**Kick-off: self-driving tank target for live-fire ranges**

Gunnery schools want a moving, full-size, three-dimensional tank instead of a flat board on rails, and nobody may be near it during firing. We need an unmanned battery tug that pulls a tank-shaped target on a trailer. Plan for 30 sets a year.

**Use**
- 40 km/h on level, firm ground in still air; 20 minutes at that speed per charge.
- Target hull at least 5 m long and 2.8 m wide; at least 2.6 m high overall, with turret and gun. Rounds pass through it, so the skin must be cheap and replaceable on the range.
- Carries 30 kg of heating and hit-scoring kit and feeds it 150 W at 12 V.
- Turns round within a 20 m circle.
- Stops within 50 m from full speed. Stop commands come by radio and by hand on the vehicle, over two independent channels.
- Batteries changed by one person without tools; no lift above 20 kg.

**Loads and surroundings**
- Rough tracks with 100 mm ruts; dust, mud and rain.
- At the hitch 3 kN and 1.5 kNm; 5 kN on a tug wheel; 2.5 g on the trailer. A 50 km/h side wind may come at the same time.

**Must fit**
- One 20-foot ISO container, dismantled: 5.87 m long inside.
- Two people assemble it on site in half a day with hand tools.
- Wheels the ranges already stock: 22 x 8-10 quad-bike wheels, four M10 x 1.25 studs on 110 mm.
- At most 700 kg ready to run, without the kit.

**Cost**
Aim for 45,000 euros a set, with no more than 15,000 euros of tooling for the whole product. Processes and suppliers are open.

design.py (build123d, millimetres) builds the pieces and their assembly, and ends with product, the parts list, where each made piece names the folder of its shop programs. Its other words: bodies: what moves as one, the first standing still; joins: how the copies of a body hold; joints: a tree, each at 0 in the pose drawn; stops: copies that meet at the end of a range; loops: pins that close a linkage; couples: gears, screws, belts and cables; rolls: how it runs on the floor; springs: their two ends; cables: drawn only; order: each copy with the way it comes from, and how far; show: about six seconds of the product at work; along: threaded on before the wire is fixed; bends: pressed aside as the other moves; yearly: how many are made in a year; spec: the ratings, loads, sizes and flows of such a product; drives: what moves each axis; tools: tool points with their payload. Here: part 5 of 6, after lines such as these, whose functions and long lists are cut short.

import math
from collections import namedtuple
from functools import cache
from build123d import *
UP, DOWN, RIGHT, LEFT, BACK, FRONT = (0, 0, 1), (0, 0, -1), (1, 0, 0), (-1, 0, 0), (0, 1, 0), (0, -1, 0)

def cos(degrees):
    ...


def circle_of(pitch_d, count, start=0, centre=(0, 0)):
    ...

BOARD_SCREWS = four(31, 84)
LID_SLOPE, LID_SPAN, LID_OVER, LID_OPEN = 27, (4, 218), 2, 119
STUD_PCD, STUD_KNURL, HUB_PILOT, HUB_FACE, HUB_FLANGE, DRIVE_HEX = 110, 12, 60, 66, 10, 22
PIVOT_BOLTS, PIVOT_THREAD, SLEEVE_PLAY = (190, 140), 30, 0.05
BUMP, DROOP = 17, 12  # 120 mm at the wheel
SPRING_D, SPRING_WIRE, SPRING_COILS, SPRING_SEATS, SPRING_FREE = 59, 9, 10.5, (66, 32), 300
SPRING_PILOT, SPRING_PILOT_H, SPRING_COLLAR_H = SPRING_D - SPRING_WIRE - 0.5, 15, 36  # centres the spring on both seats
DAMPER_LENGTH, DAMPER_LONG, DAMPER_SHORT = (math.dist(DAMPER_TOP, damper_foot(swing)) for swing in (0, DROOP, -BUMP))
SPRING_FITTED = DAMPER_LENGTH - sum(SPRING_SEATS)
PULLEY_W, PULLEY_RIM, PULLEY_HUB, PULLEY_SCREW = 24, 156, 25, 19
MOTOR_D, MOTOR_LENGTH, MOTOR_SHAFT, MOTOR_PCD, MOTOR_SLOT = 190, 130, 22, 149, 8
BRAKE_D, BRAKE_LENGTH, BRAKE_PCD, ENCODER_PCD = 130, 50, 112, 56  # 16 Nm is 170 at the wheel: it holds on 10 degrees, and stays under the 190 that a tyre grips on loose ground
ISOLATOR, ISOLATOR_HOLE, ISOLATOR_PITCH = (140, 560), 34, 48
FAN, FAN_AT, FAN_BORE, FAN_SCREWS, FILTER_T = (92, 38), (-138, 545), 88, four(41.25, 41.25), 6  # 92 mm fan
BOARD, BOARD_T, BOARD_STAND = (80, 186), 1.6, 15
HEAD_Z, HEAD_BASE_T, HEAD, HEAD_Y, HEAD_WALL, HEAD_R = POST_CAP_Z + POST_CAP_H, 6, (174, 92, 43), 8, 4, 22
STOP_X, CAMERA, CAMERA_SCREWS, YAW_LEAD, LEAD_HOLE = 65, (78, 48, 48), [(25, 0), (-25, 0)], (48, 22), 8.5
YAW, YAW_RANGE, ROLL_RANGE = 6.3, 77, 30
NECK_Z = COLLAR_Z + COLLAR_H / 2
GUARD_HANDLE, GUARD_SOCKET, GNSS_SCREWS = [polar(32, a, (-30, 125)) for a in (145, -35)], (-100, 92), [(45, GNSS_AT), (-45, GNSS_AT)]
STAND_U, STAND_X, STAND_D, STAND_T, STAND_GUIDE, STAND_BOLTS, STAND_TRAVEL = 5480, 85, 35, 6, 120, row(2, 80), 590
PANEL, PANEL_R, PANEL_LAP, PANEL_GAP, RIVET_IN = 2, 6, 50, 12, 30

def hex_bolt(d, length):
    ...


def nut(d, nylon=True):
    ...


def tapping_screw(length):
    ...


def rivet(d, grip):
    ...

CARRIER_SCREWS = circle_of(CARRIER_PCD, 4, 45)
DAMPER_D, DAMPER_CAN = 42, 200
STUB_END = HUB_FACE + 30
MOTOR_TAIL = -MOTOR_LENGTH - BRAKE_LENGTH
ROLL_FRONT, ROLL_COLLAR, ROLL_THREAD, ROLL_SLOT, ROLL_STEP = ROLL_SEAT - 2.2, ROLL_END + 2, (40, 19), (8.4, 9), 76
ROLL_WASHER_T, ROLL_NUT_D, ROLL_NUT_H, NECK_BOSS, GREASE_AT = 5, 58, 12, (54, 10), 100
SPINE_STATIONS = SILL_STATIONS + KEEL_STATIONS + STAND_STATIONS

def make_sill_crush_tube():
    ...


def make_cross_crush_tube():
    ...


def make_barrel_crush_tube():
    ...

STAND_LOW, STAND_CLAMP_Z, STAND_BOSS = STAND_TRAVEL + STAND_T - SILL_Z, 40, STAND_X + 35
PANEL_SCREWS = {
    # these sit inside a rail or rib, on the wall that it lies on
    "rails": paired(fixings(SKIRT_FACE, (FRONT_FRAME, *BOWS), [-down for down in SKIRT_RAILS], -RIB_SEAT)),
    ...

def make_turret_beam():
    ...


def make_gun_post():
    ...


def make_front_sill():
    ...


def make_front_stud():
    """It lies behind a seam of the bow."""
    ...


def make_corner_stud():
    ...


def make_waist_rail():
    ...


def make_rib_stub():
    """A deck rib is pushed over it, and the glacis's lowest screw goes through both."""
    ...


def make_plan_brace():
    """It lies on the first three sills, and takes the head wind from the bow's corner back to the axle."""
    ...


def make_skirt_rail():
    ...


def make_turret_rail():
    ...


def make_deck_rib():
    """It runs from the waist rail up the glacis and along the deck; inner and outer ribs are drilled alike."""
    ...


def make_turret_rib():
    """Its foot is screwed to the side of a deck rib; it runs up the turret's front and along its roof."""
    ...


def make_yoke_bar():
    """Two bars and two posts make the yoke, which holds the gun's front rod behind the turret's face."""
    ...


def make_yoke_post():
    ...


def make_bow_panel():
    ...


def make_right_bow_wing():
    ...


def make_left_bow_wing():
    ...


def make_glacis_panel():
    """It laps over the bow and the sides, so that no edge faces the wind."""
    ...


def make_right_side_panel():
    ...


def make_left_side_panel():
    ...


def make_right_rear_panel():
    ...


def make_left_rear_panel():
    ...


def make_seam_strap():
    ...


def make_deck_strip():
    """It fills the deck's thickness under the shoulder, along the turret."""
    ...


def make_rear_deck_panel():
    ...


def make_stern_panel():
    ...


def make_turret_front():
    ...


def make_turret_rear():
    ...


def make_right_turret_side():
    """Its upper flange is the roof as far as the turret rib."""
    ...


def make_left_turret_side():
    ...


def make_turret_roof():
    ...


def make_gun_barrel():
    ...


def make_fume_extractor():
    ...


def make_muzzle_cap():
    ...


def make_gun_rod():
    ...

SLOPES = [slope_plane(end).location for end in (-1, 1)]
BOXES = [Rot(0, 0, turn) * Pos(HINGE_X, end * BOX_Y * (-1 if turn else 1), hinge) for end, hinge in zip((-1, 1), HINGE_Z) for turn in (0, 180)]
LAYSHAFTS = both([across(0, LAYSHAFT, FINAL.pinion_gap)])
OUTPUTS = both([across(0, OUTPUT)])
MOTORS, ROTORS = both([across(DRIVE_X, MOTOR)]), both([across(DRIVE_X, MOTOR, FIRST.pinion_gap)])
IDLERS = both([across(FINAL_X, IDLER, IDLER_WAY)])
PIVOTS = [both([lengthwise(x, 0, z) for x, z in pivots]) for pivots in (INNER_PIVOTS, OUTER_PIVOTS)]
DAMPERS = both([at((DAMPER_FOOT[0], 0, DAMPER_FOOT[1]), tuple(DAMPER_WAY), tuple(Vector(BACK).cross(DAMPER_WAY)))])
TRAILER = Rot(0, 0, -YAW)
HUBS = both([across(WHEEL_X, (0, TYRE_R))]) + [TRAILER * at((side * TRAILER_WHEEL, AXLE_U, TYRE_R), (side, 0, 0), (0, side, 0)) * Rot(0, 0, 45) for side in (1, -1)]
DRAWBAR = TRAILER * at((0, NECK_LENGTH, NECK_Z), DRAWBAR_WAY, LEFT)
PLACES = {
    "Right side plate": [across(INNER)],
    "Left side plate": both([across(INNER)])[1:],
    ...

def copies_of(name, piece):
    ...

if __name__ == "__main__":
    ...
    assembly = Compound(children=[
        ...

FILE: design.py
        *copies_of("Turret beam", make_turret_beam()),  # Turret beam
        *copies_of("Gun post", make_gun_post()),  # Gun post
        *copies_of("Front sill", make_front_sill()),  # Front sill
        *copies_of("Front stud", make_front_stud()),  # Front stud
        *copies_of("Corner stud", make_corner_stud()),  # Corner stud
        *copies_of("Waist rail", make_waist_rail()),  # Waist rail
        *copies_of("Rib stub", make_rib_stub()),  # Rib stub
        *copies_of("Plan brace", make_plan_brace()),  # Plan brace
        *copies_of("Skirt rail", make_skirt_rail()),  # Skirt rail
        *copies_of("Deck rib", make_deck_rib()),  # Deck rib
        *copies_of("Turret rib", make_turret_rib()),  # Turret rib
        *copies_of("Turret rail", make_turret_rail()),  # Turret rail
        *copies_of("Yoke bar", make_yoke_bar()),  # Yoke bar
        *copies_of("Yoke post", make_yoke_post()),  # Yoke post
        *copies_of("Bow panel", make_bow_panel()),  # Bow panel
        *copies_of("Right bow wing", make_right_bow_wing()),  # Right bow wing
        *copies_of("Left bow wing", make_left_bow_wing()),  # Left bow wing
        *copies_of("Glacis panel", make_glacis_panel()),  # Glacis panel
        *copies_of("Right side panel", make_right_side_panel()),  # Right side panel
        *copies_of("Left side panel", make_left_side_panel()),  # Left side panel
        *copies_of("Right rear panel", make_right_rear_panel()),  # Right rear panel
        *copies_of("Left rear panel", make_left_rear_panel()),  # Left rear panel
        *copies_of("Seam strap", make_seam_strap()),  # Seam strap
        *copies_of("Deck strip", make_deck_strip()),  # Deck strip
        *copies_of("Rear deck panel", make_rear_deck_panel()),  # Rear deck panel
        *copies_of("Stern panel", make_stern_panel()),  # Stern panel
        *copies_of("Turret front", make_turret_front()),  # Turret front
        *copies_of("Turret rear", make_turret_rear()),  # Turret rear
        *copies_of("Right turret side", make_right_turret_side()),  # Right turret side
        *copies_of("Left turret side", make_left_turret_side()),  # Left turret side
        *copies_of("Turret roof", make_turret_roof()),  # Turret roof
        *copies_of("Sill crush tube", make_sill_crush_tube()),  # Sill crush tube
        *copies_of("Cross crush tube", make_cross_crush_tube()),  # Cross crush tube
        *copies_of("Sill bolt", hex_bolt(10, 160)),  # Sill bolt
        *copies_of("Sill nut", nut(10)),  # Sill nut
        *copies_of("Frame screw", tapping_screw(38)),  # Frame screw
        *copies_of("Panel screw", tapping_screw(13)),  # Panel screw
        *copies_of("Hull rivet", rivet(5, 2 * PANEL)),  # Hull rivet
        *copies_of("Turret rivet", rivet(5, 2 * PANEL)),  # Turret rivet
        *copies_of("Gun barrel", make_gun_barrel()),  # Gun barrel
        *copies_of("Barrel crush tube", make_barrel_crush_tube()),  # Barrel crush tube
        *copies_of("Fume extractor", make_fume_extractor()),  # Fume extractor
        *copies_of("Muzzle cap", make_muzzle_cap()),  # Muzzle cap
        *copies_of("Gun rod", make_gun_rod()),  # Gun rod
        *copies_of("Gun nut", nut(10)),  # Gun nut
    ])

# ================================================================ the product
STEEL, HIGH_STEEL, CARBON_STEEL, ALLOY_STEEL, ALUMINIUM = "mild steel S235", "structural steel S355", "steel C45", "alloy steel 42CrMo4", "aluminium 6061-T6"
OLIVE, KHAKI, LID_GREY, ORANGE, BLACK, CAMOUFLAGE = "#33382c paint", "#4a4630 paint", "#454c46 paint", "#ee4a10 paint", "#141414 paint", "#9db9a0 plastic"
ZINC, STAINLESS, BLACKENED, RUBBER = "zinc steel", "stainless steel", "blackened steel", "black rubber"


def made(folder, material, finish, **more):
    return {"folder": folder, "material": material, "finish": finish, **more}


def bought(name, finish=None, material=None, grams=None, **more):
    return {key: value for key, value in dict(bought=name, finish=finish, material=material, grams=grams, **more).items() if value}


COARSE = {3: 0.5, 4: 0.7, 5: 0.8, 6: 1, 8: 1.25, 10: 1.5, 12: 1.75}


def thread(d, pitch, z0, z1, male=False):
    return {"male": male, "d": d, "pitch": pitch, "from": [0, 0, z0], "to": [0, 0, z1]}


def tapped(d, start, end):
    return {"male": False, "d": d, "pitch": COARSE[d], "from": start, "to": end}


def blind(d, spots, z0, z1):
    return [tapped(d, (x, y, z0), (x, y, z1)) for x, y in spots]


PIECES = {
    "Right side plate": made("right_side_plate", STEEL, OLIVE),
    "Left side plate": made("left_side_plate", STEEL, OLIVE),
    "Floor": made("floor", STEEL, OLIVE),
    "Drain valve": bought("rubber duckbill drain valve for a 12 mm hole", RUBBER, "rubber EPDM"),
    "Deck": made("deck", STEEL, OLIVE),
    "Bulkhead": made("bulkhead", STEEL, OLIVE),
    "Bulkhead grommet": bought("rubber grommet 32 x 25 x 5", RUBBER, "rubber EPDM", 5),
    "Deck gusset": made("deck_gusset", STEEL, OLIVE),
    "Ear doubler": made("ear_doubler", STEEL, OLIVE),
    "Roof ledge": made("roof_ledge", STEEL, OLIVE),
    "Pivot bracket": made("pivot_bracket", HIGH_STEEL, OLIVE),
    "Damper cheek": made("damper_cheek", STEEL, OLIVE),
    "Damper bridge": made("damper_bridge", STEEL, OLIVE),
    "Roof": made("roof", STEEL, OLIVE),
    "Roof screw": bought("ISO7380 M5x10", STAINLESS),
    "End plate": made("end_plate", STEEL, OLIVE),
    "Corner bracket": made("corner_bracket", STEEL, OLIVE),
    "Corner screw": bought("ISO7380 M5x10", STAINLESS),
    "Chin screw": bought("ISO7380 M5x10", STAINLESS),
    "End hatch gasket": made("end_hatch_gasket", "rubber EPDM", RUBBER),
    "End hatch": made("end_hatch", STEEL, ORANGE),
    "End hatch screw": bought("ISO7380 M5x12", STAINLESS),
    "Top lid gasket": made("top_lid_gasket", "rubber EPDM", RUBBER),
    "Top lid": made("top_lid", STEEL, OLIVE),
    "Top lid screw": bought("ISO7380 M5x12", STAINLESS),
    "Skid block": made("skid_block", "acetal (POM)", "#14182a plastic"),
    "Skid screw": bought("ISO7380 M5x16", STAINLESS),
    "Frame socket": made("frame_socket", ALUMINIUM, OLIVE),
    "Socket screw": bought("ISO7380 M5x12", STAINLESS),
    "Frame rail": made("frame_rail", STEEL, OLIVE),
    "Frame rung": made("frame_rung", STEEL, OLIVE),
    "Rail plug": bought("tube end plug 30 x 30", "black plastic", "LDPE", 6),
    "Frame pin": bought("hitch pin 10 x 100 with ring", ZINC, "steel"),
    "Frame pin ring": bought("hitch pin 10 x 100 with ring", ZINC, "steel"),
    "Frame pin clip": bought("R-clip for a 10 mm pin", ZINC, "spring steel"),
    "Right front box": made("right_front_box", STEEL, OLIVE),
    "Left front box": made("left_front_box", STEEL, OLIVE),
    "Rear box": made("rear_box", STEEL, OLIVE),
    "Box floor": made("box_floor", STEEL, OLIVE),
    "Box screw": bought("ISO7380 M5x8", STAINLESS),
    "Box lid": made("box_lid", STEEL, LID_GREY),
    "Lid seal": made("lid_seal", "foam", RUBBER),
    "Pack pad": made("pack_pad", "foam", RUBBER),
    "Hinge wall leaf": bought("piano hinge 290 x 1.5", LID_GREY, "stainless steel"),
    "Hinge lid leaf": bought("piano hinge 290 x 1.5", LID_GREY, "stainless steel"),
    "Hinge rivet": bought("RIVET 4x4.5", STAINLESS),
    "Hinge screw": bought("ISO7380 M4x6", STAINLESS),
    "Lid latch": bought("rubber T draw latch with pivot sleeve, 250 N, free length 38", RUBBER, "rubber EPDM", 15),
    "Latch screw": bought("ISO7380 M5x16", STAINLESS),
    "Latch clinch nut": bought("CLINCH M5"),
    "Skid clinch nut": bought("CLINCH M5"),
    "Lid magnet": bought("MAGNET 20x3"),
    "Pack cradle": made("pack_cradle", "foam", RUBBER),
    "Battery pack": bought("LiFePO4 battery pack 51.2 V 25 Ah, IP67, with BMS, thermistor and 125 A fuse", "#2b2f36 paint", "aluminium", 14000),
    "Battery plug": bought("keyed two-pole battery plug 120 A", "#c0281e plastic", "PC", 90),
    "Grommet": bought("rubber grommet 28 x 18 x 5", RUBBER, "rubber EPDM", 5),
    "Drive plate": made("drive_plate", STEEL, BLACK),
    "Drive spacer": made("drive_spacer", ALUMINIUM, "aluminium"),
    "Inner spacer screw": bought("flanged button screw ISO 7380-2 M8 x 16", STAINLESS, "stainless steel", threads=[thread(8, 1.25, 0, -16, male=True)]),
    "Outer spacer screw": bought("flanged button screw ISO 7380-2 M8 x 16", STAINLESS, "stainless steel", threads=[thread(8, 1.25, 0, -16, male=True)]),
    "Bearing cap": made("bearing_cap", ALUMINIUM, "aluminium"),
    "Output housing": made("output_housing", ALUMINIUM, "aluminium"),
    "Inner cap screw": bought("ISO4762 M5x14", ZINC),
    "Outer cap screw": bought("ISO4762 M5x14", ZINC),
    "Lay bearing inner": bought("ball bearing 6206-2RS", "steel", "bearing steel", 100),
    "Lay bearing outer": bought("ball bearing 6206-2RS", "steel", "bearing steel", 100),
    "Output bearing inner": bought("ball bearing 6007-2RS", "steel", "bearing steel", 80),
    "Output bearing outer": bought("ball bearing 6007-2RS", "steel", "bearing steel", 80),
    "Output seal": bought("radial shaft seal 35x52x7", RUBBER, "rubber NBR", 15),
    "Layshaft": made("layshaft", ALLOY_STEEL, BLACKENED),
    "Lay pulley": made("lay_pulley", ALUMINIUM, "aluminium"),
    "Lay pulley screw": bought("ISO7380 M8x14", STAINLESS),
    "Lay key": bought("parallel key DIN 6885 A 8x7x22", "steel", "steel"),
    "Lay pinion": bought("sprocket 10B-1, 14 teeth, bore 30", BLACKENED, "steel"),
    "Pinion spacer": made("pinion_spacer", CARBON_STEEL, BLACKENED),
    "Output shaft": made("output_shaft", ALLOY_STEEL, BLACKENED),
    "Final wheel": made("final_wheel", CARBON_STEEL, BLACKENED),
    "Final wheel screw": bought("ISO7380 M8x16", STAINLESS),
    "Belt": bought("toothed belt with carbon cord, 8M, 864 x 21", RUBBER, "TPU", 85),
    "Final chain": bought("roller chain 10B-1, 58 links", "steel", "steel", 860),
    "Idler post": made("idler_post", CARBON_STEEL, BLACKENED),
    "Idler race": bought("idler sprocket 10B-1, 14 teeth, with sealed ball bearing, bore 16", "steel", "bearing steel", 45),
    "Idler sprocket": bought("idler sprocket 10B-1, 14 teeth, with sealed ball bearing, bore 16", BLACKENED, "steel", 250),
    "Idler circlip": bought("circlip DIN 471 16x1", BLACKENED, "spring steel", flexible=True),
    "Idler screw": bought("flanged button screw ISO 7380-2 M8 x 16", STAINLESS, "stainless steel", threads=[thread(8, 1.25, 0, -16, male=True)]),
    "Motor": bought("permanent-magnet motor 48 V 5.5 kW, 30 Nm peak, 4000 rpm", "aluminium", "aluminium", 8200, threads=blind(10, circle_of(MOTOR_PCD, 4, 45), 0, -18) + blind(6, circle_of(BRAKE_PCD, 3, 90), -MOTOR_LENGTH, 14 - MOTOR_LENGTH)),
    "Motor rotor": bought("permanent-magnet motor 48 V 5.5 kW, 30 Nm peak, 4000 rpm", "steel", "steel", 3600),
    "Motor bolt": bought("flanged button screw ISO 7380-2 M10 x 20", ZINC, "steel", threads=[thread(10, COARSE[10], 0, -20, male=True)]),  # its flange bridges the slot
    "Access plug": bought("rubber blanking plug for a 20 mm hole", RUBBER, "rubber EPDM"),
    "Motor pulley": bought("flanged toothed pulley 8M, 22 teeth, bore 22", BLACKENED, "steel", threads=[tapped(6, (21, 0, PULLEY_SCREW), (13.8, 0, PULLEY_SCREW))]),
    "Pulley set screw": bought("ISO4026 M6x8", BLACKENED),
    "Brake": bought("spring-applied brake 16 Nm, 48 V 30 W", ZINC, "steel", 2600, threads=blind(4, circle_of(ENCODER_PCD, 2, 90), MOTOR_TAIL, MOTOR_TAIL + 10)),
    "Brake disc": bought("spring-applied brake 16 Nm, 48 V 30 W", BLACKENED, "aluminium", 250),
    "Brake screw": bought("ISO4762 M6x60", ZINC),
    "Encoder magnet": bought("MAGNET 12x4"),
    "Motor encoder": bought("sin/cos rotor position encoder 5 V", "black plastic", "PBT", 45),
    "Encoder screw": bought("ISO4762 M4x10", ZINC),
    "Wishbone plate": made("wishbone_plate", HIGH_STEEL, BLACK),
    "Inner pivot tube": made("inner_pivot_tube", HIGH_STEEL, BLACK),
    "Outer pivot tube": made("outer_pivot_tube", HIGH_STEEL, BLACK),
    "Damper lug": made("damper_lug", HIGH_STEEL, BLACK),
    "Pivot bush": bought("flanged plain bearing 18x20x17, PTFE lined", "bronze", "bronze"),
    "Inner pivot sleeve": made("inner_pivot_sleeve", ALLOY_STEEL, ZINC),
    "Outer pivot sleeve": made("outer_pivot_sleeve", ALLOY_STEEL, ZINC),
    "Inner pivot bolt": bought(f"hexagon bolt ISO 4014 M12 x {PIVOT_BOLTS[0]}", ZINC, "steel", threads=[thread(12, 1.75, PIVOT_THREAD - PIVOT_BOLTS[0], -PIVOT_BOLTS[0], male=True)]),
    "Outer pivot bolt": bought(f"hexagon bolt ISO 4014 M12 x {PIVOT_BOLTS[1]}", ZINC, "steel", threads=[thread(12, 1.75, PIVOT_THREAD - PIVOT_BOLTS[1], -PIVOT_BOLTS[1], male=True)]),
    "Inner pivot nut": bought("ISO7040 M12", ZINC),
    "Outer pivot nut": bought("ISO7040 M12", ZINC),
    "Upright": made("upright", STEEL, BLACK),
    "Damper body": bought("coil-over damper 350 mm, 75 mm stroke", BLACK, "steel", 900, threads=[thread(DAMPER_D, 1.5, 24, 110, male=True)]),
    "Damper rod": bought("coil-over damper 350 mm, 75 mm stroke", BLACK, "steel", 500),
    "Bump rubber": bought("slit bump rubber for a 14 mm damper rod", RUBBER, "rubber NR"),

    "Spring collar": bought("spring collar M42x1.5", BLACK, "aluminium", threads=[thread(DAMPER_D, 1.5, 0, SPRING_COLLAR_H)]),
    "Damper spring": bought(f"coil-over spring 50 mm bore, 31 N/mm, free length {SPRING_FREE}", BLACK, "spring steel", 980),
    "Damper bolt": bought("ISO4017 M10x50", ZINC),
    "Damper nut": bought("ISO7040 M10", ZINC),
    "Inner yoke": bought("half shaft with two needle-bearing universal joints, 400 Nm", BLACK, "steel"),
    "Joint cross": bought("half shaft with two needle-bearing universal joints, 400 Nm", BLACK, "steel"),
    "Half shaft": bought("half shaft with two needle-bearing universal joints, 400 Nm", BLACK, "steel"),
    "Outer yoke": bought("half shaft with two needle-bearing universal joints, 400 Nm", BLACK, "steel", threads=[thread(20, 2.5, HUB_FACE, STUB_END, male=True)]),
    "Hub carrier": made("hub_carrier", CARBON_STEEL, ZINC),
    "Carrier screw": bought("ISO4762 M10x16", ZINC),
    "Hub cone": bought("taper roller bearing 30206", "steel", "bearing steel", 150),
    "Hub cup": bought("taper roller bearing 30206", "steel", "bearing steel", 80),
    "Hub cone spacer": made("hub_cone_spacer", CARBON_STEEL, BLACKENED),
    "Inner hub seal": bought("radial shaft seal 40x62x7", RUBBER, "rubber NBR", 15),
    "Outer hub seal": bought("radial shaft seal 40x62x7", RUBBER, "rubber NBR", 15),
    "Wheel hub": made("wheel_hub", CARBON_STEEL, ZINC),
    "Wheel stud": bought("knurled wheel stud M10x1.25", ZINC, "steel", 28, threads=[thread(10, 1.25, -9, -32, male=True)]),
    "Axle nut": bought("ISO7040 M20", ZINC),
    "Rim": bought("quad bike wheel 10 x 6.5 with 22 x 8-10 tyre", BLACK, "steel", 3600),
    "Tyre": bought("quad bike wheel 10 x 6.5 with 22 x 8-10 tyre", "#1b1d22 rubber", "rubber NR", 8400),
    "Wheel nut": bought("ISO4032 M10x1.25", ZINC),
    "Equipment tray": made("equipment_tray", "aluminium 5052-H32", "aluminium"),
    "Tray clinch nut": bought("CLINCH M6"),
    "Shelf clinch nut": bought("CLINCH M5"),
    "Tray screw": bought("ISO7380 M6x14", STAINLESS),
    "Motor controller": bought("motor controller 48 V, 275 A peak, CAN, with brake output", "black plastic", "aluminium", 2300),
    "Controller screw": bought("ISO4762 M6x16", ZINC),
    "Bus bar": bought("insulated distribution block 400 A with six touch-proof terminals", "black plastic", "PA6", 360),
    "Main fuse": bought("fuse holder with ANL fuse 300 A 80 V and 15 A auxiliary fuse", "black plastic", "PA6", 160),
    "Contactor": bought("DC contactor 500 A, coil 12 V 2 W, with make and mirror auxiliary contacts and 470 ohm precharge resistor", "black plastic", "PA6", 450),
    "Converter": bought("DC-DC converter 48 V to 12 V 25 A with four fused outlets, one of them switched by a logic input", "aluminium", "aluminium", 560),
    "Navigation computer": bought("navigation computer with GNSS receiver and inertial unit, 12 V 15 W", BLACK, "aluminium", 450),
    "Shelf screw": bought("ISO4762 M5x12", ZINC),
    "Isolator": bought("battery isolator switch 60 V 350 A with shrouded terminals", "black plastic", "PA6", 300, threads=blind(5, circle_of(ISOLATOR_PITCH / cos(45), 4, 45), 0, -12)),
    "Isolator screw": bought("ISO7380 M5x12", STAINLESS),
    "Fan": bought("axial fan 92 x 38, 12 V 24 W, IP68", "black plastic", "PBT", 220, threads=blind(4, FAN_SCREWS, 0, -10)),
    "Fan filter": bought("dust filter with finger guard for a 92 mm fan", "black plastic", "PA6", 40),
    "Fan screw": bought("ISO7380 M4x16", STAINLESS),
    "Outlet screw": bought("ISO7380 M4x12", STAINLESS),
    "Control board": made("control_board", "FR4", "green"),
    "Board spacer": bought("hexagon spacer M4 x 15", "brass", "brass", threads=[thread(4, 0.7, 0, BOARD_STAND)]),
    "Board screw": bought("ISO7380 M4x6", STAINLESS),
    "Radio": bought("mesh radio with Ethernet port and two-channel safety stop receiver, 12 V 10 W", BLACK, "aluminium", 620, threads=blind(4, BOARD_SCREWS, 0, 8)),
    "Lid unit screw": bought("ISO7380 M4x10", STAINLESS),
    "Post flange": made("post_flange", HIGH_STEEL, OLIVE),
    "Post screw": bought("ISO7380 M10x25", STAINLESS),
    "Kingpin": made("kingpin", ALLOY_STEEL, BLACK),
    "Kingpin screw": bought("ISO4762 M10x25", ZINC),
    "Yaw collar": made("yaw_collar", HIGH_STEEL, KHAKI),
    "Yaw seal": bought("radial shaft seal 60x90x7", RUBBER, "rubber NBR", 25),
    "Yaw cone": bought("taper roller bearing 30210", "steel", "bearing steel", 360),
    "Yaw cup": bought("taper roller bearing 30210", "steel", "bearing steel", 180),
    "Yaw cone spacer": made("yaw_cone_spacer", CARBON_STEEL, BLACKENED),
    "Yaw lock nut": bought("self-locking bearing nut GUK 10, M50x1.5", "steel", "steel", threads=[thread(50, 1.5, 0, 14)]),
    "Yaw encoder rotor": bought("bearingless absolute ring encoder 120 mm, 5 V", "black plastic", "PBT", 60),
    "Yaw encoder stator": bought("bearingless absolute ring encoder 120 mm, 5 V", "black plastic", "PBT", 60),
    "Yaw encoder screw": bought("ISO10642 M3x8"),
    "Yaw V ring": bought("V-ring axial seal for a 120 mm shaft", RUBBER, "rubber NBR", 15),
    "Post cap": made("post_cap", ALUMINIUM, BLACK),
    "Post cap screw": bought("ISO4762 M5x16", ZINC),
    "Head base": made("head_base", STEEL, OLIVE),
    "Head base screw": bought("ISO7380 M8x14", STAINLESS),
    "Head": made("head", ALUMINIUM, BLACK),
    "Head screw": bought("ISO4762 M5x45", ZINC),
    "Cable bush": bought("rubber cable bush for an 8.5 mm hole", RUBBER, "rubber EPDM"),
    "Head hatch": made("head_hatch", STEEL, BLACK),
    "Head hatch screw": bought("ISO7380 M4x6", STAINLESS),
    "Guard hoop": made("guard_hoop", STEEL, OLIVE),
    "Hoop band": made("hoop_band", STEEL, OLIVE),
    "Gland": bought("GLAND M16", "black plastic"),
    "Antenna": bought("whip antenna 900 MHz with stud mount", "black plastic", "PA6", 140, threads=[thread(6, 1, 0, -HEAD_BASE_T, male=True)]),
    "Stop switch": bought("emergency stop switch, two break contacts, M22", "#e6d26e plastic", "PA6", 40, threads=[thread(22, 1.5, 0, -12, male=True)]),
    "Stop button": bought("emergency stop switch, two break contacts, M22", "#e0243c plastic", "PA6", 15),
    "Camera": bought("driving camera 12 V 3 W, IP67", "#1c2230 paint", "aluminium", 220, threads=blind(4, CAMERA_SCREWS, 0, 6)),
    "Camera screw": bought("ISO7380 M4x8", STAINLESS),
    "Neck": made("neck", STEEL, OLIVE),
    "Neck strap": bought("rubber cable strap for 70 mm square tube", RUBBER, "rubber EPDM"),
    "Yaw buffer": made("yaw_buffer", "rubber EPDM", RUBBER),
    "Buffer plate": made("buffer_plate", STEEL, OLIVE),
    "Neck plate": made("neck_plate", HIGH_STEEL, OLIVE),
    "Roll housing": made("roll_housing", ALUMINIUM, OLIVE),
    "Roll housing screw": bought("ISO4762 M10x25", ZINC),
    "Grease cup": bought("screw-down grease cup, M8", BLACKENED, "steel", 60, threads=[thread(8, COARSE[8], 0, -10, male=True)]),
    "Front roll bush": bought("flanged plain bearing 45x50x30", "bronze", "bronze"),
    "Rear roll bush": bought("flanged plain bearing 50x55x40", "bronze", "bronze"),
    "Roll spigot": made("roll_spigot", ALLOY_STEEL, BLACK),
    "Roll stop pin": bought("hardened dowel pin ISO 8734 8m6 x 20", "steel", "bearing steel"),
    "Roll washer": made("roll_washer", CARBON_STEEL, BLACKENED),
    "Roll nut": bought("self-locking bearing nut GUK 8, M40x1.5", "steel", "steel", threads=[thread(ROLL_THREAD[0], 1.5, 0, ROLL_NUT_H)]),
    "Drawbar": made("drawbar", ALUMINIUM, "aluminium"),
    "Drawbar nose": made("drawbar_nose", "acetal (POM)", "black plastic"),
    "Nose pin": bought("spring pin ISO 8752 8 x 80", ZINC, "spring steel"),
    "Torsion bar": made("torsion_bar", ALLOY_STEEL, BLACKENED),
    "Torsion anchor": made("torsion_anchor", CARBON_STEEL, ZINC),
    "Saddle washer": bought("saddle washer M12 for 80 mm tube", "aluminium", "aluminium"),
    "Drawbar bolt": bought("ISO4017 M12x30", ZINC),
    "Anchor bolt": bought("ISO4017 M12x120", ZINC),
    "Anchor nut": bought("ISO7040 M12", ZINC),
    "Antenna guard": made("antenna_guard", STEEL, OLIVE),
    "GNSS antenna": bought("GNSS antenna", "white plastic", "ASA", 380, threads=blind(5, [(x, 0) for x, _ in GNSS_SCREWS], 0, 10)),
    "GNSS screw": bought("ISO7380 M5x10", STAINLESS),
    "Grab handle": bought("bow handle 64 mm", STAINLESS, "stainless steel", threads=blind(5, [(32, 0), (-32, 0)], 0, 10)),
    "Handle screw": bought("ISO7380 M5x10", STAINLESS),
    "Breakaway socket": bought("pull-apart socket 12 V 16 A, M20", "#d03a30 plastic", "PA6", 50, threads=[thread(20, 1.5, 0, -14, male=True)]),
    "Socket nut": bought("lock nut M20x1.5", "black plastic", "PA6", threads=[thread(20, 1.5, 0, 6)]),
    "Cable strap": bought("rubber cable strap for 80 mm tube", RUBBER, "rubber EPDM"),
    "Target socket": bought("capped in-line socket 12 V 16 A on a rubber strap", RUBBER, "rubber EPDM", 60),
    "Coupling sleeve": made("coupling_sleeve", ALUMINIUM, BLACK),
    "Coupling plate": made("coupling_plate", ALUMINIUM, BLACK),
    "Coupling bolt": bought("ISO4017 M12x45", ZINC),
    "Coupling nut": bought("ISO7040 M12", ZINC),
    "Coupling pin": bought("hitch pin 16 x 120 with ring", ZINC, "steel"),
    "Coupling pin ring": bought("hitch pin 16 x 120 with ring", ZINC, "steel"),
    "Coupling pin clip": bought("R-clip for a 16 mm pin", ZINC, "spring steel"),
    "Trailer spine": made("trailer_spine", ALUMINIUM, BLACK),
    "Keel": made("keel", ALUMINIUM, BLACK),
    "Trailer axle": made("trailer_axle", ALUMINIUM, BLACK),
    "Axle strut": made("axle_strut", ALUMINIUM, BLACK),
    "Brace post": made("brace_post", ALUMINIUM, BLACK),
    "Axle brace": made("axle_brace", ALUMINIUM, BLACK),
    "Outrigger": made("outrigger", ALUMINIUM, BLACK),
    "Spine crush tube": made("spine_crush_tube", ALUMINIUM, BLACK),
    "Outrigger crush tube": made("outrigger_crush_tube", ALUMINIUM, BLACK),
    "Outrigger bolt": bought("ISO4017 M10x110", ZINC),
    "Outrigger nut": bought("ISO7040 M10", ZINC),
    "Keel bolt": bought("ISO4017 M10x180", ZINC),
    "Axle bolt": bought("ISO4017 M10x240", ZINC),
    "Keel nut": bought("ISO7040 M10", ZINC),
    "Axle end": made("axle_end", ALUMINIUM, "aluminium"),
    "Axle end screw": bought("ISO4762 M10x35", ZINC),
    "Trailer stub axle": made("trailer_stub_axle", ALLOY_STEEL, ZINC),
    "Stand bracket": bought("drop-leg parking stand 35 mm, 150 kg", ZINC, "steel", threads=[tapped(12, (STAND_BOSS, 0, STAND_CLAMP_Z), (STAND_X + STAND_D / 2 + 1, 0, STAND_CLAMP_Z))]),
    "Stand leg": bought("drop-leg parking stand 35 mm, 150 kg", ZINC, "steel"),
    "Stand screw": bought("tommy screw DIN 6304, M12", ZINC, "steel", threads=[thread(12, COARSE[12], 0, 40, male=True)]),
    "Stand bolt": bought("ISO4017 M10x100", ZINC),
    "Stand nut": bought("ISO7040 M10", ZINC),
    "Kit tray": made("kit_tray", "aluminium 5052-H32", "aluminium"),
    "Kit clamp": made("kit_clamp", ALUMINIUM, BLACK),
    "Kit bolt": bought("ISO4017 M10x200", ZINC),
    "Kit nut": bought("ISO7040 M10", ZINC),
    "Bow": made("bow", "aluminium 6061-T4", "aluminium"),
    "Sill": made("sill", ALUMINIUM, "aluminium"),
    "Stay": made("stay", ALUMINIUM, "aluminium"),
    "Turret leg": made("turret_leg", ALUMINIUM, "aluminium"),
    "Turret beam": made("turret_beam", ALUMINIUM, "aluminium"),
    "Gun post": made("gun_post", ALUMINIUM, "aluminium"),
    "Front sill": made("front_sill", ALUMINIUM, "aluminium"),
    "Front stud": made("front_stud", ALUMINIUM, "aluminium"),
    "Corner stud": made("corner_stud", ALUMINIUM, "aluminium"),
    "Waist rail": made("waist_rail", ALUMINIUM, "aluminium"),
    "Rib stub": made("rib_stub", ALUMINIUM, "aluminium"),
    "Plan brace": made("plan_brace", ALUMINIUM, "aluminium"),
    "Skirt rail": made("skirt_rail", ALUMINIUM, "aluminium"),
    "Deck rib": made("deck_rib", ALUMINIUM, "aluminium"),
    "Turret rib": made("turret_rib", ALUMINIUM, "aluminium"),
    "Turret rail": made("turret_rail", ALUMINIUM, "aluminium"),
    "Yoke bar": made("yoke_bar", ALUMINIUM, "aluminium"),
    "Yoke post": made("yoke_post", ALUMINIUM, "aluminium"),
    "Bow panel": made("bow_panel", "PP", "#2a3050 plastic"),
    "Right bow wing": made("right_bow_wing", "PP", "#2a3050 plastic"),
    "Left bow wing": made("left_bow_wing", "PP", "#2a3050 plastic"),
    "Glacis panel": made("glacis_panel", "PP", CAMOUFLAGE),
    "Right side panel": made("right_side_panel", "PP", CAMOUFLAGE),
    "Left side panel": made("left_side_panel", "PP", CAMOUFLAGE),
    "Right rear panel": made("right_rear_panel", "PP", CAMOUFLAGE),
    "Left rear panel": made("left_rear_panel", "PP", CAMOUFLAGE),
    "Seam strap": made("seam_strap", "PP", CAMOUFLAGE),
    "Deck strip": made("deck_strip", "PP", CAMOUFLAGE),
    "Rear deck panel": made("rear_deck_panel", "PP", CAMOUFLAGE),
    "Stern panel": made("stern_panel", "PP", CAMOUFLAGE),
    "Turret front": made("turret_front", "PP", CAMOUFLAGE),
    "Turret rear": made("turret_rear", "PP", CAMOUFLAGE),
    "Right turret side": made("right_turret_side", "PP", CAMOUFLAGE),
    "Left turret side": made("left_turret_side", "PP", CAMOUFLAGE),
    "Turret roof": made("turret_roof", "PP", CAMOUFLAGE),
    "Sill crush tube": made("sill_crush_tube", ALUMINIUM, "aluminium"),
    "Cross crush tube": made("cross_crush_tube", ALUMINIUM, "aluminium"),
    "Sill bolt": bought("ISO4017 M10x160", ZINC),
    "Sill nut": bought("ISO7040 M10", ZINC),
    "Frame screw": bought("TAPPING 4.8x38", STAINLESS),
    "Panel screw": bought("TAPPING 4.8x13", STAINLESS),
    "Hull rivet": bought("RIVET 5x4", "aluminium"),
    "Turret rivet": bought("RIVET 5x4", "aluminium"),
    "Gun barrel": made("gun_barrel", "PVC", CAMOUFLAGE),
    "Barrel crush tube": made("barrel_crush_tube", ALUMINIUM, "aluminium"),
    "Fume extractor": bought("PVC pipe coupler 160", "black plastic", "PVC", 900),
    "Muzzle cap": bought("PVC pipe end cap 160", "black plastic", "PVC", 600),
    "Gun rod": bought("ROD M10x250"),
    "Gun nut": bought("ISO7040 M10", ZINC),
}


def every(*names):
    return [f"{name}-{k + 1}" for name in names for k in range(len(PLACES[name]))]


def share(k, parts, *names):
    """The k-th of so many equal shares of each piece's copies."""
    return [copy for name in names for copy in every(name)[k * len(PLACES[name]) // parts:(k + 1) * len(PLACES[name]) // parts]]


def some(name, *indices):
    return [every(name)[k] for k in indices]


def place_of(copy):
    name, _, number = copy.rpartition("-")
    return PLACES[name][int(number) - 1]


def point(frame, local=(0, 0, 0)):
    return [round(v, 4) for v in (frame * Pos(*local)).position]


def heading(frame, local=UP):
    return [round(v, 6) for v in (frame * Pos(*local)).position - frame.position]


def joined(how, many, few):
    """Each of the few takes its share of the many."""
    return [[copy, few[k * len(few) // len(many)], how] for k, copy in enumerate(many)]


SIDES = ("right", "left")
WHEELS = ("right wheel", "left wheel", "right trailer wheel", "left trailer wheel")
LIDS = ("right front lid", "left front lid", "right rear lid", "left rear lid")
SIDE_PLATES, BOX_SHELLS = every("Right side plate", "Left side plate"), every("Right front box", "Left front box", "Rear box")
HUB_FIXED, HUB_TURNING = ("Hub carrier", "Hub cup", "Inner hub seal", "Outer hub seal"), ("Hub cone", "Hub cone spacer", "Wheel hub", "Wheel stud", "Axle nut", "Rim", "Tyre", "Wheel nut")
ARM_PARTS = ("Wishbone plate", "Inner pivot tube", "Outer pivot tube", "Pivot bush")
NAMES = list(PLACES)
TOWED = [name for name in NAMES[NAMES.index("Roll spigot"):] if name not in ("Trailer stub axle", "Stand leg") and not name.startswith("Coupling pin")]
PINS = [(f"{name.lower()} {k + 1}", name, k, parent) for name, parent in (("Frame pin", "hull"), ("Coupling pin", "trailer")) for k in (0, 1)]

BODIES = {
    "hull": every("Floor"),
    "neck": [*every("Yaw collar", "Yaw seal", "Yaw cup", "Yaw encoder rotor", "Yaw V ring", "Neck", "Neck strap", "Yaw buffer", "Buffer plate"), *share(0, 2, "Yaw encoder screw"),
             *every("Neck plate", "Roll housing", "Roll housing screw", "Grease cup", "Front roll bush", "Rear roll bush")],
    "stand leg": every("Stand leg"),
    "trailer": every(*TOWED) + share(1, 2, *HUB_FIXED),
    **{wheel: share(k, 4, *HUB_TURNING) + some("Outer yoke" if k < 2 else "Trailer stub axle", k % 2) for k, wheel in enumerate(WHEELS)},
    **{lid: share(k, 4, "Box lid", "Lid seal", "Pack pad", "Hinge lid leaf", "Hinge rivet") for k, lid in enumerate(LIDS)},
    **{pin: share(k, 2, name, f"{name} ring", f"{name} clip") for pin, name, k, _ in PINS},
}
JOINTS = [
    {"name": "hitch yaw", "type": "hinge", "on": "hull", "moves": "neck", "at": (0, 0, NECK_Z), "axis": UP, "range": [YAW - YAW_RANGE, YAW + YAW_RANGE], "holds_by": "load"},
    {"name": "hitch roll", "type": "hinge", "on": "neck", "moves": "trailer", "at": point(DRAWBAR), "axis": heading(DRAWBAR), "range": [-ROLL_RANGE, ROLL_RANGE], "holds_by": "load", "flexes": "Torsion bar-1"},
    {"name": "stand", "type": "slide", "on": "trailer", "moves": "stand leg", "at": point(PLACES["Stand leg"][0]), "axis": DOWN, "range": [0, STAND_TRAVEL], "holds_by": ["Stand screw-1", "Stand leg-1"]},
    *[{"name": wheel, "type": "hinge", "on": "trailer", "moves": wheel, "at": point(hub), "axis": heading(TRAILER, RIGHT)} for wheel, hub in zip(WHEELS[2:], HUBS[2:])],
    *[{"name": lid, "type": "hinge", "on": "hull", "moves": lid, "at": point(box), "axis": heading(box, FRONT), "range": [0, LID_OPEN], "holds_by": [share(k, 4, "Lid latch")[0], every("Box lid")[k]]} for k, (lid, box) in enumerate(zip(LIDS, BOXES))],
    *[{"name": pin, "type": "hinge", "on": parent, "moves": pin, "at": point(PLACES[name][k]), "axis": heading(PLACES[name][k]), "slack": True} for pin, name, k, parent in PINS],
]
LOOPS, COUPLES, SPRINGS, DRIVEN = [], [], [], []
STOPS_AT = [
    {"joint": "hitch yaw", "at": YAW - YAW_RANGE, "between": ["Buffer plate-3", SIDE_PLATES[0]]},
    {"joint": "hitch yaw", "at": YAW + YAW_RANGE, "between": ["Buffer plate-4", SIDE_PLATES[1]]},
    *[{"joint": "hitch roll", "at": end, "between": ["Roll stop pin-1", "Roll housing-1"]} for end in (-ROLL_RANGE, ROLL_RANGE)],
    *[{"joint": "stand", "at": end, "between": ["Stand leg-1", "Stand bracket-1"]} for end in (0, STAND_TRAVEL)],
]

for k, side in enumerate(SIDES):
    def one(name):
        return share(k, 2, name)[0]

    def hinge(name, parent, frame, local=UP, **more):
        return {"name": f"{side} {name}", "type": "hinge", "on": parent if parent == "hull" else f"{side} {parent}", "moves": f"{side} {name}", "at": point(frame), "axis": heading(frame, local), **more}

    def pin(first, second, frame, local=UP):
        return {"between": [body if body == "hull" else f"{side} {body}" for body in (first, second)], "at": point(frame), "axis": heading(frame, local)}

    BODIES |= {f"{side} {name}": parts for name, parts in {
        "upper arm": share(2 * k, 4, *ARM_PARTS) + share(k, 2, "Damper lug") + share(2 * k + 1, 4, "Damper bolt", "Damper nut"),
        "lower arm": share(2 * k + 1, 4, *ARM_PARTS),
        "upright": share(k, 2, "Upright", "Carrier screw", "Outer pivot sleeve", "Outer pivot bolt", "Outer pivot nut") + share(k, 4, *HUB_FIXED),
        "damper": share(k, 2, "Damper body", "Spring collar"),
        "damper rod": share(k, 2, "Damper rod", "Bump rubber"),
        "outer cross": some("Joint cross", 2 * k + 1),
        "half shaft": share(k, 2, "Half shaft"),
        "inner cross": some("Joint cross", 2 * k),
        "output": share(k, 2, "Output shaft", "Final wheel", "Final wheel screw", "Inner yoke") + some("Output bearing inner", k, k + 2),
        "layshaft": share(k, 2, "Layshaft", "Lay pulley", "Lay pulley screw", "Lay key", "Lay pinion", "Pinion spacer") + some("Lay bearing inner", k, k + 2),
        "rotor": share(k, 2, "Motor rotor", "Motor pulley", "Pulley set screw", "Brake disc", "Encoder magnet"),
        "idler": share(k, 2, "Idler sprocket"),
    }.items()}
    inner, outer, axle = PIVOTS[0][2 * k:], PIVOTS[1][2 * k:], DOWN if k else UP
    crosses, damper = PLACES["Joint cross"][2 * k:], DAMPERS[k]
    JOINTS += [
        hinge("lower arm", "hull", inner[1], range=[-DROOP, BUMP], holds_by="load"),
        hinge("upright", "lower arm", outer[1]),
        hinge("upper arm", "hull", inner[0]),
        hinge("damper", "upper arm", damper, BACK),
        hinge("damper rod", "damper", damper, range=[DAMPER_SHORT - DAMPER_LENGTH, DAMPER_LONG - DAMPER_LENGTH]) | {"type": "slide"},
        hinge("wheel", "upright", HUBS[k], axle),
        hinge("output", "hull", OUTPUTS[k], axle),
        hinge("inner cross", "output", crosses[0], RIGHT),
        hinge("half shaft", "inner cross", crosses[0], BACK),
        hinge("outer cross", "half shaft", crosses[1], BACK),
        hinge("layshaft", "hull", LAYSHAFTS[k], axle),
        hinge("rotor", "hull", ROTORS[k], axle),
        hinge("idler", "hull", IDLERS[k], axle),
    ]
    LOOPS += [pin("upper arm", "upright", outer[0]), pin("damper rod", "hull", damper * Pos(0, 0, DAMPER_LENGTH), BACK), pin("outer cross", "wheel", crosses[1], RIGHT)]
    COUPLES += [
        {"follows": f"{side} layshaft", "drive": f"{side} output", "between": [one("Lay pinion"), one("Final wheel")], "belt": one("Final chain")},
        {"follows": f"{side} rotor", "drive": f"{side} layshaft", "between": [one("Motor pulley"), one("Lay pulley")], "belt": one("Belt")},
        {"follows": f"{side} idler", "drive": f"{side} output", "between": [one("Idler sprocket"), one("Final wheel")], "belt": one("Final chain"), "crossed": True},
    ]
    SPRINGS += [{"copy": one("Damper spring"), "from": [f"{side} damper", point(damper, (0, 0, SPRING_SEATS[0]))], "to": [f"{side} damper rod", point(damper, (0, 0, SPRING_SEATS[0] + SPRING_FITTED))]}]
    STOPS_AT += [{"joint": f"{side} lower arm", "at": end, "between": [one(name), one("Damper body")]} for end, name in ((-DROOP, "Damper rod"), (BUMP, "Bump rubber"))]
    # 12.5 and 26 Nm at the motor through 10.1 : 1 at 95 %; 380 rpm is 40 km/h, the top speed on level ground in still air
    DRIVEN += [{"joint": f"{side} output", "by": [one("Motor"), one("Motor rotor")], "rated": 120, "peak": 250, "speed": 2280, "brake": True}]

SPINE_TUBES, KEEL_TUBES = every("Spine crush tube")[:len(SPINE_STATIONS)], every("Spine crush tube")[len(SPINE_STATIONS):]
JOINS = [
    *[[part, plate, "weld"] for plate in SIDE_PLATES for part in every("Floor", "Deck", "Bulkhead")],
    *joined("weld", every("Bulkhead"), every("Deck")), *joined("weld", every("Deck gusset"), every("Deck")), *joined("weld", every("Deck gusset"), SIDE_PLATES), *joined("weld", every("Ear doubler"), SIDE_PLATES),
    *joined("weld", every("Pivot bracket"), SIDE_PLATES), *joined("weld", every("Damper cheek"), SIDE_PLATES), *joined("weld", every("Damper cheek"), every("Damper bridge")),
    *joined("weld", some("Roof ledge", 1, 2, 0, 3), SIDE_PLATES),
    *[[rung, rail, "weld"] for rung in every("Frame rung") for rail in every("Frame rail")],
    *joined("press", every("Rail plug"), every("Frame rail")),
    *joined("clamp", every("Frame pin clip", "Coupling pin clip"), every("Frame pin", "Coupling pin")),
    *joined("linked", every("Frame pin ring", "Coupling pin ring"), every("Frame pin", "Coupling pin")),
    *joined("weld", every("Box floor"), BOX_SHELLS),
    *joined("glue", every("Lid seal"), every("Box lid")), *joined("glue", every("Pack pad"), every("Box lid")),
    *joined("glue", every("Pack cradle"), every("Box floor")), *joined("rests", every("Battery pack"), every("Box floor")),  # the latched lid's pad also holds each pack down
    *joined("press", every("Battery plug"), every("Battery pack")),  # a latching plug that comes off by hand
    *joined("press", every("Latch clinch nut"), BOX_SHELLS), *joined("press", every("Skid clinch nut"), BOX_SHELLS[:2]),
    *joined("glue", every("Lid magnet"), SIDE_PLATES * 2),  # each holds an open lid against the wall
    *joined("press", every("Lay bearing inner"), every("Layshaft") * 2), *joined("press", every("Output bearing inner"), every("Output shaft") * 2),
    *joined("press", every("Output seal"), every("Output housing")), *joined("press", every("Idler race"), every("Idler post")),
    *joined("press", every("Access plug"), SIDE_PLATES), ["Drain valve-1", "Floor-1", "press"],
    *joined("glue", every("Encoder magnet"), every("Motor rotor")),
    *joined("weld", every("Inner pivot tube"), every("Wishbone plate")), *joined("weld", every("Outer pivot tube"), every("Wishbone plate")),
    *joined("weld", every("Damper lug"), every("Wishbone plate")[::2]),
    *joined("press", every("Pivot bush"), [tube for pair in zip(every("Inner pivot tube"), every("Outer pivot tube")) for tube in pair]),
    *[join for name in ("Hub cup", "Inner hub seal", "Outer hub seal") for join in joined("press", every(name), every("Hub carrier"))],
    *joined("press", every("Bump rubber"), every("Damper rod")),
    *joined("press", every("Wheel stud"), every("Wheel hub")),
    *joined("press", every("Tray clinch nut"), every("Equipment tray")),
    *joined("press", every("Shelf clinch nut"), some("Equipment tray", 0, 0, 1)),
    *joined("press", every("Yaw cup", "Yaw seal"), every("Yaw collar")), ["Yaw V ring-1", "Yaw encoder rotor-1", "press"],
    *joined("weld", every("Yaw collar", "Neck plate") + some("Buffer plate", 0, 1), every("Neck")), *joined("glue", every("Buffer plate"), every("Yaw buffer") * 2),
    ["Guard hoop-1", "Head base-1", "weld"], ["Hoop band-1", "Guard hoop-1", "weld"],
    *joined("press", every("Cable bush"), some("Head", 0, 0, 0) + every("Head base")),
    *joined("press", every("Front roll bush", "Rear roll bush"), every("Roll housing")), *joined("press", every("Roll stop pin"), every("Roll spigot")), ["Nose pin-1", "Drawbar-1", "press"], ["Nose pin-1", "Drawbar nose-1", "press"],
    *joined("tie", every("Cable strap", "Target socket"), every("Drawbar")), *joined("tie", every("Neck strap"), every("Neck")),
    *joined("weld", every("Coupling sleeve", "Trailer spine"), every("Coupling plate")),
    *joined("weld", every("Axle strut", "Brace post"), every("Keel")), *joined("weld", every("Axle strut"), every("Outrigger")[::-1]),
    *joined("weld", every("Axle brace", "Outrigger", "Axle end"), every("Trailer axle")), *joined("weld", every("Axle brace"), every("Brace post")),
    *joined("weld", every("Sill"), every("Bow")), *joined("weld", every("Stay"), every("Sill")), *joined("weld", every("Stay"), every("Bow")),
    *joined("weld", every("Turret leg"), some("Bow", 1, 2)), *joined("weld", every("Turret leg"), every("Turret beam")), *joined("weld", every("Gun post"), some("Bow", 1)),
    *joined("weld", every("Front stud", "Corner stud"), every("Front sill")), *joined("weld", every("Front stud", "Corner stud", "Rib stub"), every("Waist rail")),
    *[[post, bar, "weld"] for post in every("Yoke post") for bar in every("Yoke bar")],
    *joined("weld", SPINE_TUBES, every("Trailer spine")), *joined("weld", KEEL_TUBES, every("Keel")), *joined("weld", every("Outrigger crush tube"), every("Outrigger")),
    *joined("weld", every("Sill crush tube"), every("Front sill", "Sill")), *joined("weld", every("Cross crush tube"), some("Sill", 1, 1) + every("Gun post", "Yoke post")),
    *joined("glue", every("Fume extractor", "Muzzle cap"), every("Gun barrel")),
    ["Kit tray-1", "Trailer spine-1", "rests"],  # the bolted bars above it and under the keel also hold it down
]


def put(parts, way=UP, travel=60):
    """Steps that bring the copies in along a direction of their own; those that come the same way share a step."""
    steps = {}
    for copy in every(parts) if isinstance(parts, str) else parts:
        steps.setdefault(tuple(heading(place_of(copy), way)), []).append(copy)
    return [{"put": copies, "from": way, "travel": travel} for way, copies in steps.items()]


def singly(parts, way=UP, travel=60):
    return [step for copy in parts for step in put([copy], way, travel)]


def together(parts, way=UP, travel=60):
    """The parts of one bought unit, along a direction of the first."""
    return [{"put": parts, "from": heading(place_of(parts[0]), way), "travel": travel}]


def aside(name, steps, way=None, travel=100, **more):
    """A group that is built on the bench and brought in as one."""
    return [{"group": name, "steps": steps}, {"put": [f"@{name}"], **({"from": way, "travel": travel} if way else more)}]


def first(*parts):
    return [{"put": list(parts)}]


def bearing(rings, k, way=UP, travel=60):
    return together([every(name)[k] for name in rings], way, travel)


def drive_steps(k):
    """The bearings are pressed onto their shafts, and slide into their caps; the spacers' spigots find the wall before any screw is tightened."""
    def own(*names):
        return share(k, 2, *names)

    def bearings(*rings):
        return bearing(rings, k, DOWN) + bearing(rings, k + 2)

    out = 1 - 2 * k
    layshaft = first(*own("Layshaft")) + put(own("Lay pulley")) + put(own("Lay pulley screw")) + put(own("Lay key")) + put(own("Lay pinion"), DOWN) + put(own("Pinion spacer")) + bearings("Lay bearing inner", "Lay bearing outer")
    output_shaft = first(*own("Output shaft")) + put(own("Final wheel")) + put(own("Final wheel screw")) + bearings("Output bearing inner", "Output bearing outer")
    motor = first(*own("Motor", "Motor rotor")) + together(own("Brake", "Brake disc"), DOWN) + put(own("Brake screw"), UP, 70) + put(own("Encoder magnet"), DOWN) + put(own("Motor encoder"), DOWN) + put(own("Encoder screw"))
    idler = first(*own("Idler post")) + together(own("Idler race", "Idler sprocket"), DOWN) + put(own("Idler circlip"))
    cassette = [
        *first(*own("Drive plate")), *put(some("Bearing cap", 2 * k, 2 * k + 1)), *put(own("Inner cap screw")),
        *aside(f"{SIDES[k]} motor", motor, (-out, 0, 0)), *put(own("Motor bolt")), *put(own("Motor pulley")), *put(own("Pulley set screw"), UP, 20),
        *aside(f"{SIDES[k]} layshaft", layshaft, (out, 0, 0)), *aside(f"{SIDES[k]} output shaft", output_shaft, (out, 0, 0)),
        {"put": own("Belt"), "in_place": "wound"}, {"put": own("Final chain"), "in_place": "wound"},
        *put(own("Drive spacer"), UP, 80), *put(own("Inner spacer screw")),
    ]
    return [
        *aside(f"{SIDES[k]} drive", cassette, path=[[-19 * out, 0, 0], [0, 0, 30], [0, 250 * out, 0], [-8 * out, 0, 0], [0, 450 * out, 0]]),
        *put(some("Bearing cap", 4 + k) + own("Output housing")), *put(some("Outer cap screw", *range(4 * k, 4 * k + 4), *range(4 * k + 8, 4 * k + 12)) + own("Outer spacer screw")), *put(own("Output seal")),
        *aside(f"{SIDES[k]} idler", idler, path=[[60 * v for v in heading(IDLERS[k], RIGHT)], [0, 25 * out, 200], [-25 * out, 0, 0], [0, 0, 330]]), *put(own("Idler screw", "Access plug")),
    ]


def carrier_steps(k):
    rings = ("Hub cone", "Hub cup")
    return first(*share(k, 4, "Hub carrier")) + bearing(rings, 2 * k, DOWN) + put(share(k, 4, "Hub cone spacer")) + bearing(rings, 2 * k + 1, DOWN) + put(share(k, 4, "Inner hub seal", "Outer hub seal"))


def hub_steps(k):
    return aside(f"{WHEELS[k]} hub", first(*share(k, 4, "Wheel hub")) + put(share(k, 4, "Wheel stud")), heading(HUBS[k])) + put(share(k, 4, "Axle nut"))


def axle_end_steps(k):
    """Each screw comes in toward the axle, then outward into its hole."""
    screws = share(k - 2, 2, "Axle end screw")
    return [{"put": [copy], "path": [heading(HUBS[k], (0, 0, -60)), heading(HUBS[k], (4 * x, 4 * y, 0))]} for copy, (x, y) in zip(screws, CARRIER_SCREWS)]


def wheel_steps(k):
    return together(share(k, 4, "Rim", "Tyre"), UP, 260) + put(share(k, 4, "Wheel nut"))


def suspension_steps(k):
    def own(*names):
        return share(k, 2, *names)

    def arm(j):
        lugs = put(own("Damper lug"), BACK) if j == 0 else []
        parts = share(2 * k + j, 4, "Wishbone plate", "Inner pivot tube", "Outer pivot tube")
        steps = first(parts[0]) + put(parts[1:2], LEFT) + put(parts[2:], RIGHT) + lugs + put(share(2 * k + j, 4, "Pivot bush")) + put(share(2 * k + j, 4, "Inner pivot sleeve", "Outer pivot sleeve"), UP, 170)
        return aside(f"{SIDES[k]} {('upper', 'lower')[j]} wishbone", steps, (UP, DOWN)[j], 110)

    upright = carrier_steps(k) + put(own("Upright"), DOWN) + put(own("Carrier screw"))
    damper = first(*own("Damper body", "Damper rod")) + put(own("Bump rubber"), LEFT) + put(own("Damper spring"), DOWN, 330) + put(own("Spring collar"), DOWN, 100)
    return [
        *together(own("Inner yoke", "Joint cross", "Half shaft", "Outer yoke"), UP, 80), *aside(f"{SIDES[k]} upright", upright, heading(HUBS[k]), 180), *hub_steps(k),
        *arm(0), *arm(1), *put(own("Inner pivot bolt"), UP, 220), *put(own("Outer pivot bolt"), UP, 160), *put(own("Inner pivot nut", "Outer pivot nut")),
        *aside(f"{SIDES[k]} coil-over", damper, heading(HUBS[k]), 180), *put(own("Damper bolt")), *put(own("Damper nut")),
    ]


def tray_steps(k):
    units = every("Bus bar", "Main fuse", "Contactor") if k == 0 else every("Converter", "Navigation computer")
    shelf = slice(0, 8) if k == 0 else slice(8, 12)
    steps = [
        *first(*share(k, 2, "Equipment tray")), *put(share(k, 2, "Tray clinch nut") + every("Shelf clinch nut")[shelf], UP, 20),
        *put(share(k, 2, "Motor controller")), *put(share(k, 2, "Controller screw")), *put(units), *put(every("Shelf screw")[shelf]),
    ]
    return aside(("rear tray", "front tray")[k], steps, (BACK, FRONT)[k], 320) + put(share(k, 2, "Tray screw"))


def end_steps(k):
    steps = first(*share(k, 2, "End plate")) + put(share(k, 2, "Corner bracket"), BACK) + put(share(k, 2, "Corner screw"))
    return aside(("nose", "tail")[k], steps, (FRONT, BACK)[k]) + put(share(k, 2, "Chin screw"))


def box_steps(k):
    def own(*names):
        return share(k, 4, *names)

    shell = first(BOX_SHELLS[k]) + put(own("Box floor"), DOWN, 80) + put(own("Latch clinch nut"), UP, 20)
    shell += [{"put": share(k, 2, "Skid clinch nut"), "path": [[0, 20, 0], [0, 0, -80]]}] * (k < 2)
    lid = first(*own("Box lid")) + together(own("Hinge lid leaf", "Hinge wall leaf")) + put(own("Hinge rivet")) + put(own("Lid seal", "Pack pad"), DOWN)
    return [
        *put(own("Grommet")), *aside(f"{LIDS[k][:-4]} box", shell, heading(BOXES[k], RIGHT)), *put(own("Box screw"), UP, 30), *put(own("Pack cradle"), UP, 330),
        *put(own("Battery pack"), UP, 330), *put(own("Battery plug"), UP, 150), *aside(LIDS[k], lid, UP), *put(own("Hinge screw", "Lid magnet")), *put(own("Lid latch")), *put(own("Latch screw")),
    ]


def bow_steps(k):
    """The second bow also stands on the outriggers, and holds the gun's tail; it and the third carry the turret."""
    steps = first(*some("Bow", k)) + put(some("Sill", k), RIGHT) + singly(share(k, 4, "Stay"), BACK) + put(share(k + 1, 5, "Sill crush tube"), UP, 80)
    if k in (1, 2):
        steps += put(share(k - 1, 2, "Turret leg")) + put(some("Turret beam", k - 1), BACK)
    return steps + (put("Gun post", BACK) + put(some("Cross crush tube", *range(4)), UP, 40) if k == 1 else [])


def fix(name, rows, *wanted):
    """Steps that drive some rows of a piece's copies."""
    owners = [key for key, frames in rows.items() for _ in frames]
    return put([copy for copy, owner in zip(every(name), owners) if owner in wanted], UP, 40)


def screw(*wanted):
    return fix("Panel screw", PANEL_SCREWS, *wanted)


YAW_RINGS_OF = ("Yaw cone", "Yaw cup")
OFF_STUB = [round(72 * v, 3) for v in heading(PLACES["Rib stub"][0])]

ORDER = [
    # the welded tub
    *first(SIDE_PLATES[0]), *put("Floor", LEFT), *put("Deck", LEFT), *put("Bulkhead"), *put(SIDE_PLATES[1:]), {"put": every("Deck gusset"), "path": [[0, 0, -70], [0, 600, 0]]}, *put("Ear doubler"), *put("Roof ledge"), *put("Pivot bracket", RIGHT), *put("Damper cheek", RIGHT), *put("Damper bridge"),
    *put("Drain valve"),
    *drive_steps(0), *drive_steps(1), *tray_steps(0), *tray_steps(1),
    {"put": every("Isolator"), "path": [[50, 0, 0], [0, 60, 0], [0, 0, 200]]}, *put("Isolator screw"),
    {"put": every("Fan"), "path": [[-25, 0, 0], [0, -40, 0], [0, 0, 250]]}, *put("Fan filter"), *put(every("Fan screw", "Outlet screw")), *put("Bulkhead grommet"),
    *suspension_steps(0), *suspension_steps(1),
    *end_steps(0), *end_steps(1), *put("Roof", UP, 200), *put("Roof screw"),
    *[step for k in range(4) for step in box_steps(k)],
    # the cables are laid, and those for the head pushed up the kingpin, before the rear lid is closed
    *aside("kingpin", first("Post flange-1") + put("Kingpin") + put("Kingpin screw"), UP), *put("Post screw"), *put("Top lid gasket"),
    *aside("rear lid", first("Top lid-2") + put("Radio") + put(share(1, 2, "Lid unit screw")), heading(SLOPES[1])), *put(share(1, 2, "Top lid screw")),
    *aside("neck", [
        *first("Yaw collar-1"), *put("Neck"), *put("Neck plate"), *put(some("Buffer plate", 0, 1)), *put("Yaw buffer"), *put(some("Buffer plate", 2, 3)),
        *bearing(YAW_RINGS_OF, 0, DOWN), *put("Yaw seal"), *put("Yaw cone spacer"), *bearing(YAW_RINGS_OF, 1, DOWN), *put("Yaw encoder rotor"), *put(share(0, 2, "Yaw encoder screw")), *put("Yaw V ring"),
    ], UP, 120), *put("Yaw lock nut"),
    *aside("post cap", first("Post cap-1") + put("Yaw encoder stator") + put(share(1, 2, "Yaw encoder screw")), UP), *put("Post cap screw"), *aside("head base", first("Head base-1") + put("Guard hoop", BACK) + put("Hoop band", BACK), UP), *put("Head base screw"), *put(some("Cable bush", 3)),
    *aside("head", [
        *first("Head-1"), *put(some("Cable bush", 0, 1, 2)), *put("Camera"), *put("Camera screw"), *together(share(0, 2, "Stop switch", "Stop button")), *together(share(1, 2, "Stop switch", "Stop button")), *put("Head hatch"), *put("Head hatch screw"),
    ], UP), *put("Head screw"), *put("Gland"), *put("Antenna"),
    # the front lid is plugged up beside its opening, on its service loops; then covers and wheels
    *aside("front lid", first("Top lid-1") + put("Board spacer", DOWN) + put(share(0, 2, "Lid unit screw")) + put("Control board") + put("Board screw"), heading(SLOPES[0])), *put(share(0, 2, "Top lid screw")),
    *put("End hatch gasket"), *put("End hatch"), *put("End hatch screw"), *put("Skid block"), *put("Skid screw"), *put("Frame socket"), *put("Socket screw"),
    *aside("front frame", first("Frame rail-1") + put("Frame rung", DOWN) + put(["Frame rail-2"], LEFT) + put("Rail plug"), FRONT),
    *together(share(0, 2, "Frame pin", "Frame pin ring"), UP, 110), *together(share(1, 2, "Frame pin", "Frame pin ring"), UP, 110), *put("Frame pin clip", RIGHT),
    *wheel_steps(0), *wheel_steps(1),
    # drawbar, trailer and frames are welded and fitted in the shop; on the range they are only pinned, bolted and clad
    *aside("roll joint", [
        *first("Roll spigot-1"), *put("Roll stop pin", DOWN), *aside("roll housing", first("Roll housing-1") + put(every("Front roll bush", "Rear roll bush")), heading(DRAWBAR, DOWN), 180), *put("Roll washer"), *put("Roll nut"),
    ], heading(DRAWBAR)), *put("Roll housing screw"), *put("Grease cup"),
    *aside("drawbar", [
        *first("Drawbar-1"), *aside("torsion spring", first("Torsion anchor-1") + put("Torsion bar", DOWN, 120), heading(DRAWBAR, DOWN), 950),
        *put(share(1, 2, "Saddle washer")), *put("Anchor bolt", UP, 130), *put("Anchor nut"), *put("Drawbar nose"), *put("Nose pin", UP, 90),
    ], heading(DRAWBAR), 400),
    *[{"put": [strap], "in_place": "tied"} for strap in every("Neck strap", "Cable strap", "Target socket")], *put(share(0, 2, "Saddle washer")),
    *put("Antenna guard", BACK), *put("Drawbar bolt", UP, 40), *put("GNSS antenna"), *put("GNSS screw", UP, 30), *put("Grab handle"), *put("Handle screw"), *put("Breakaway socket"), *put("Socket nut"),
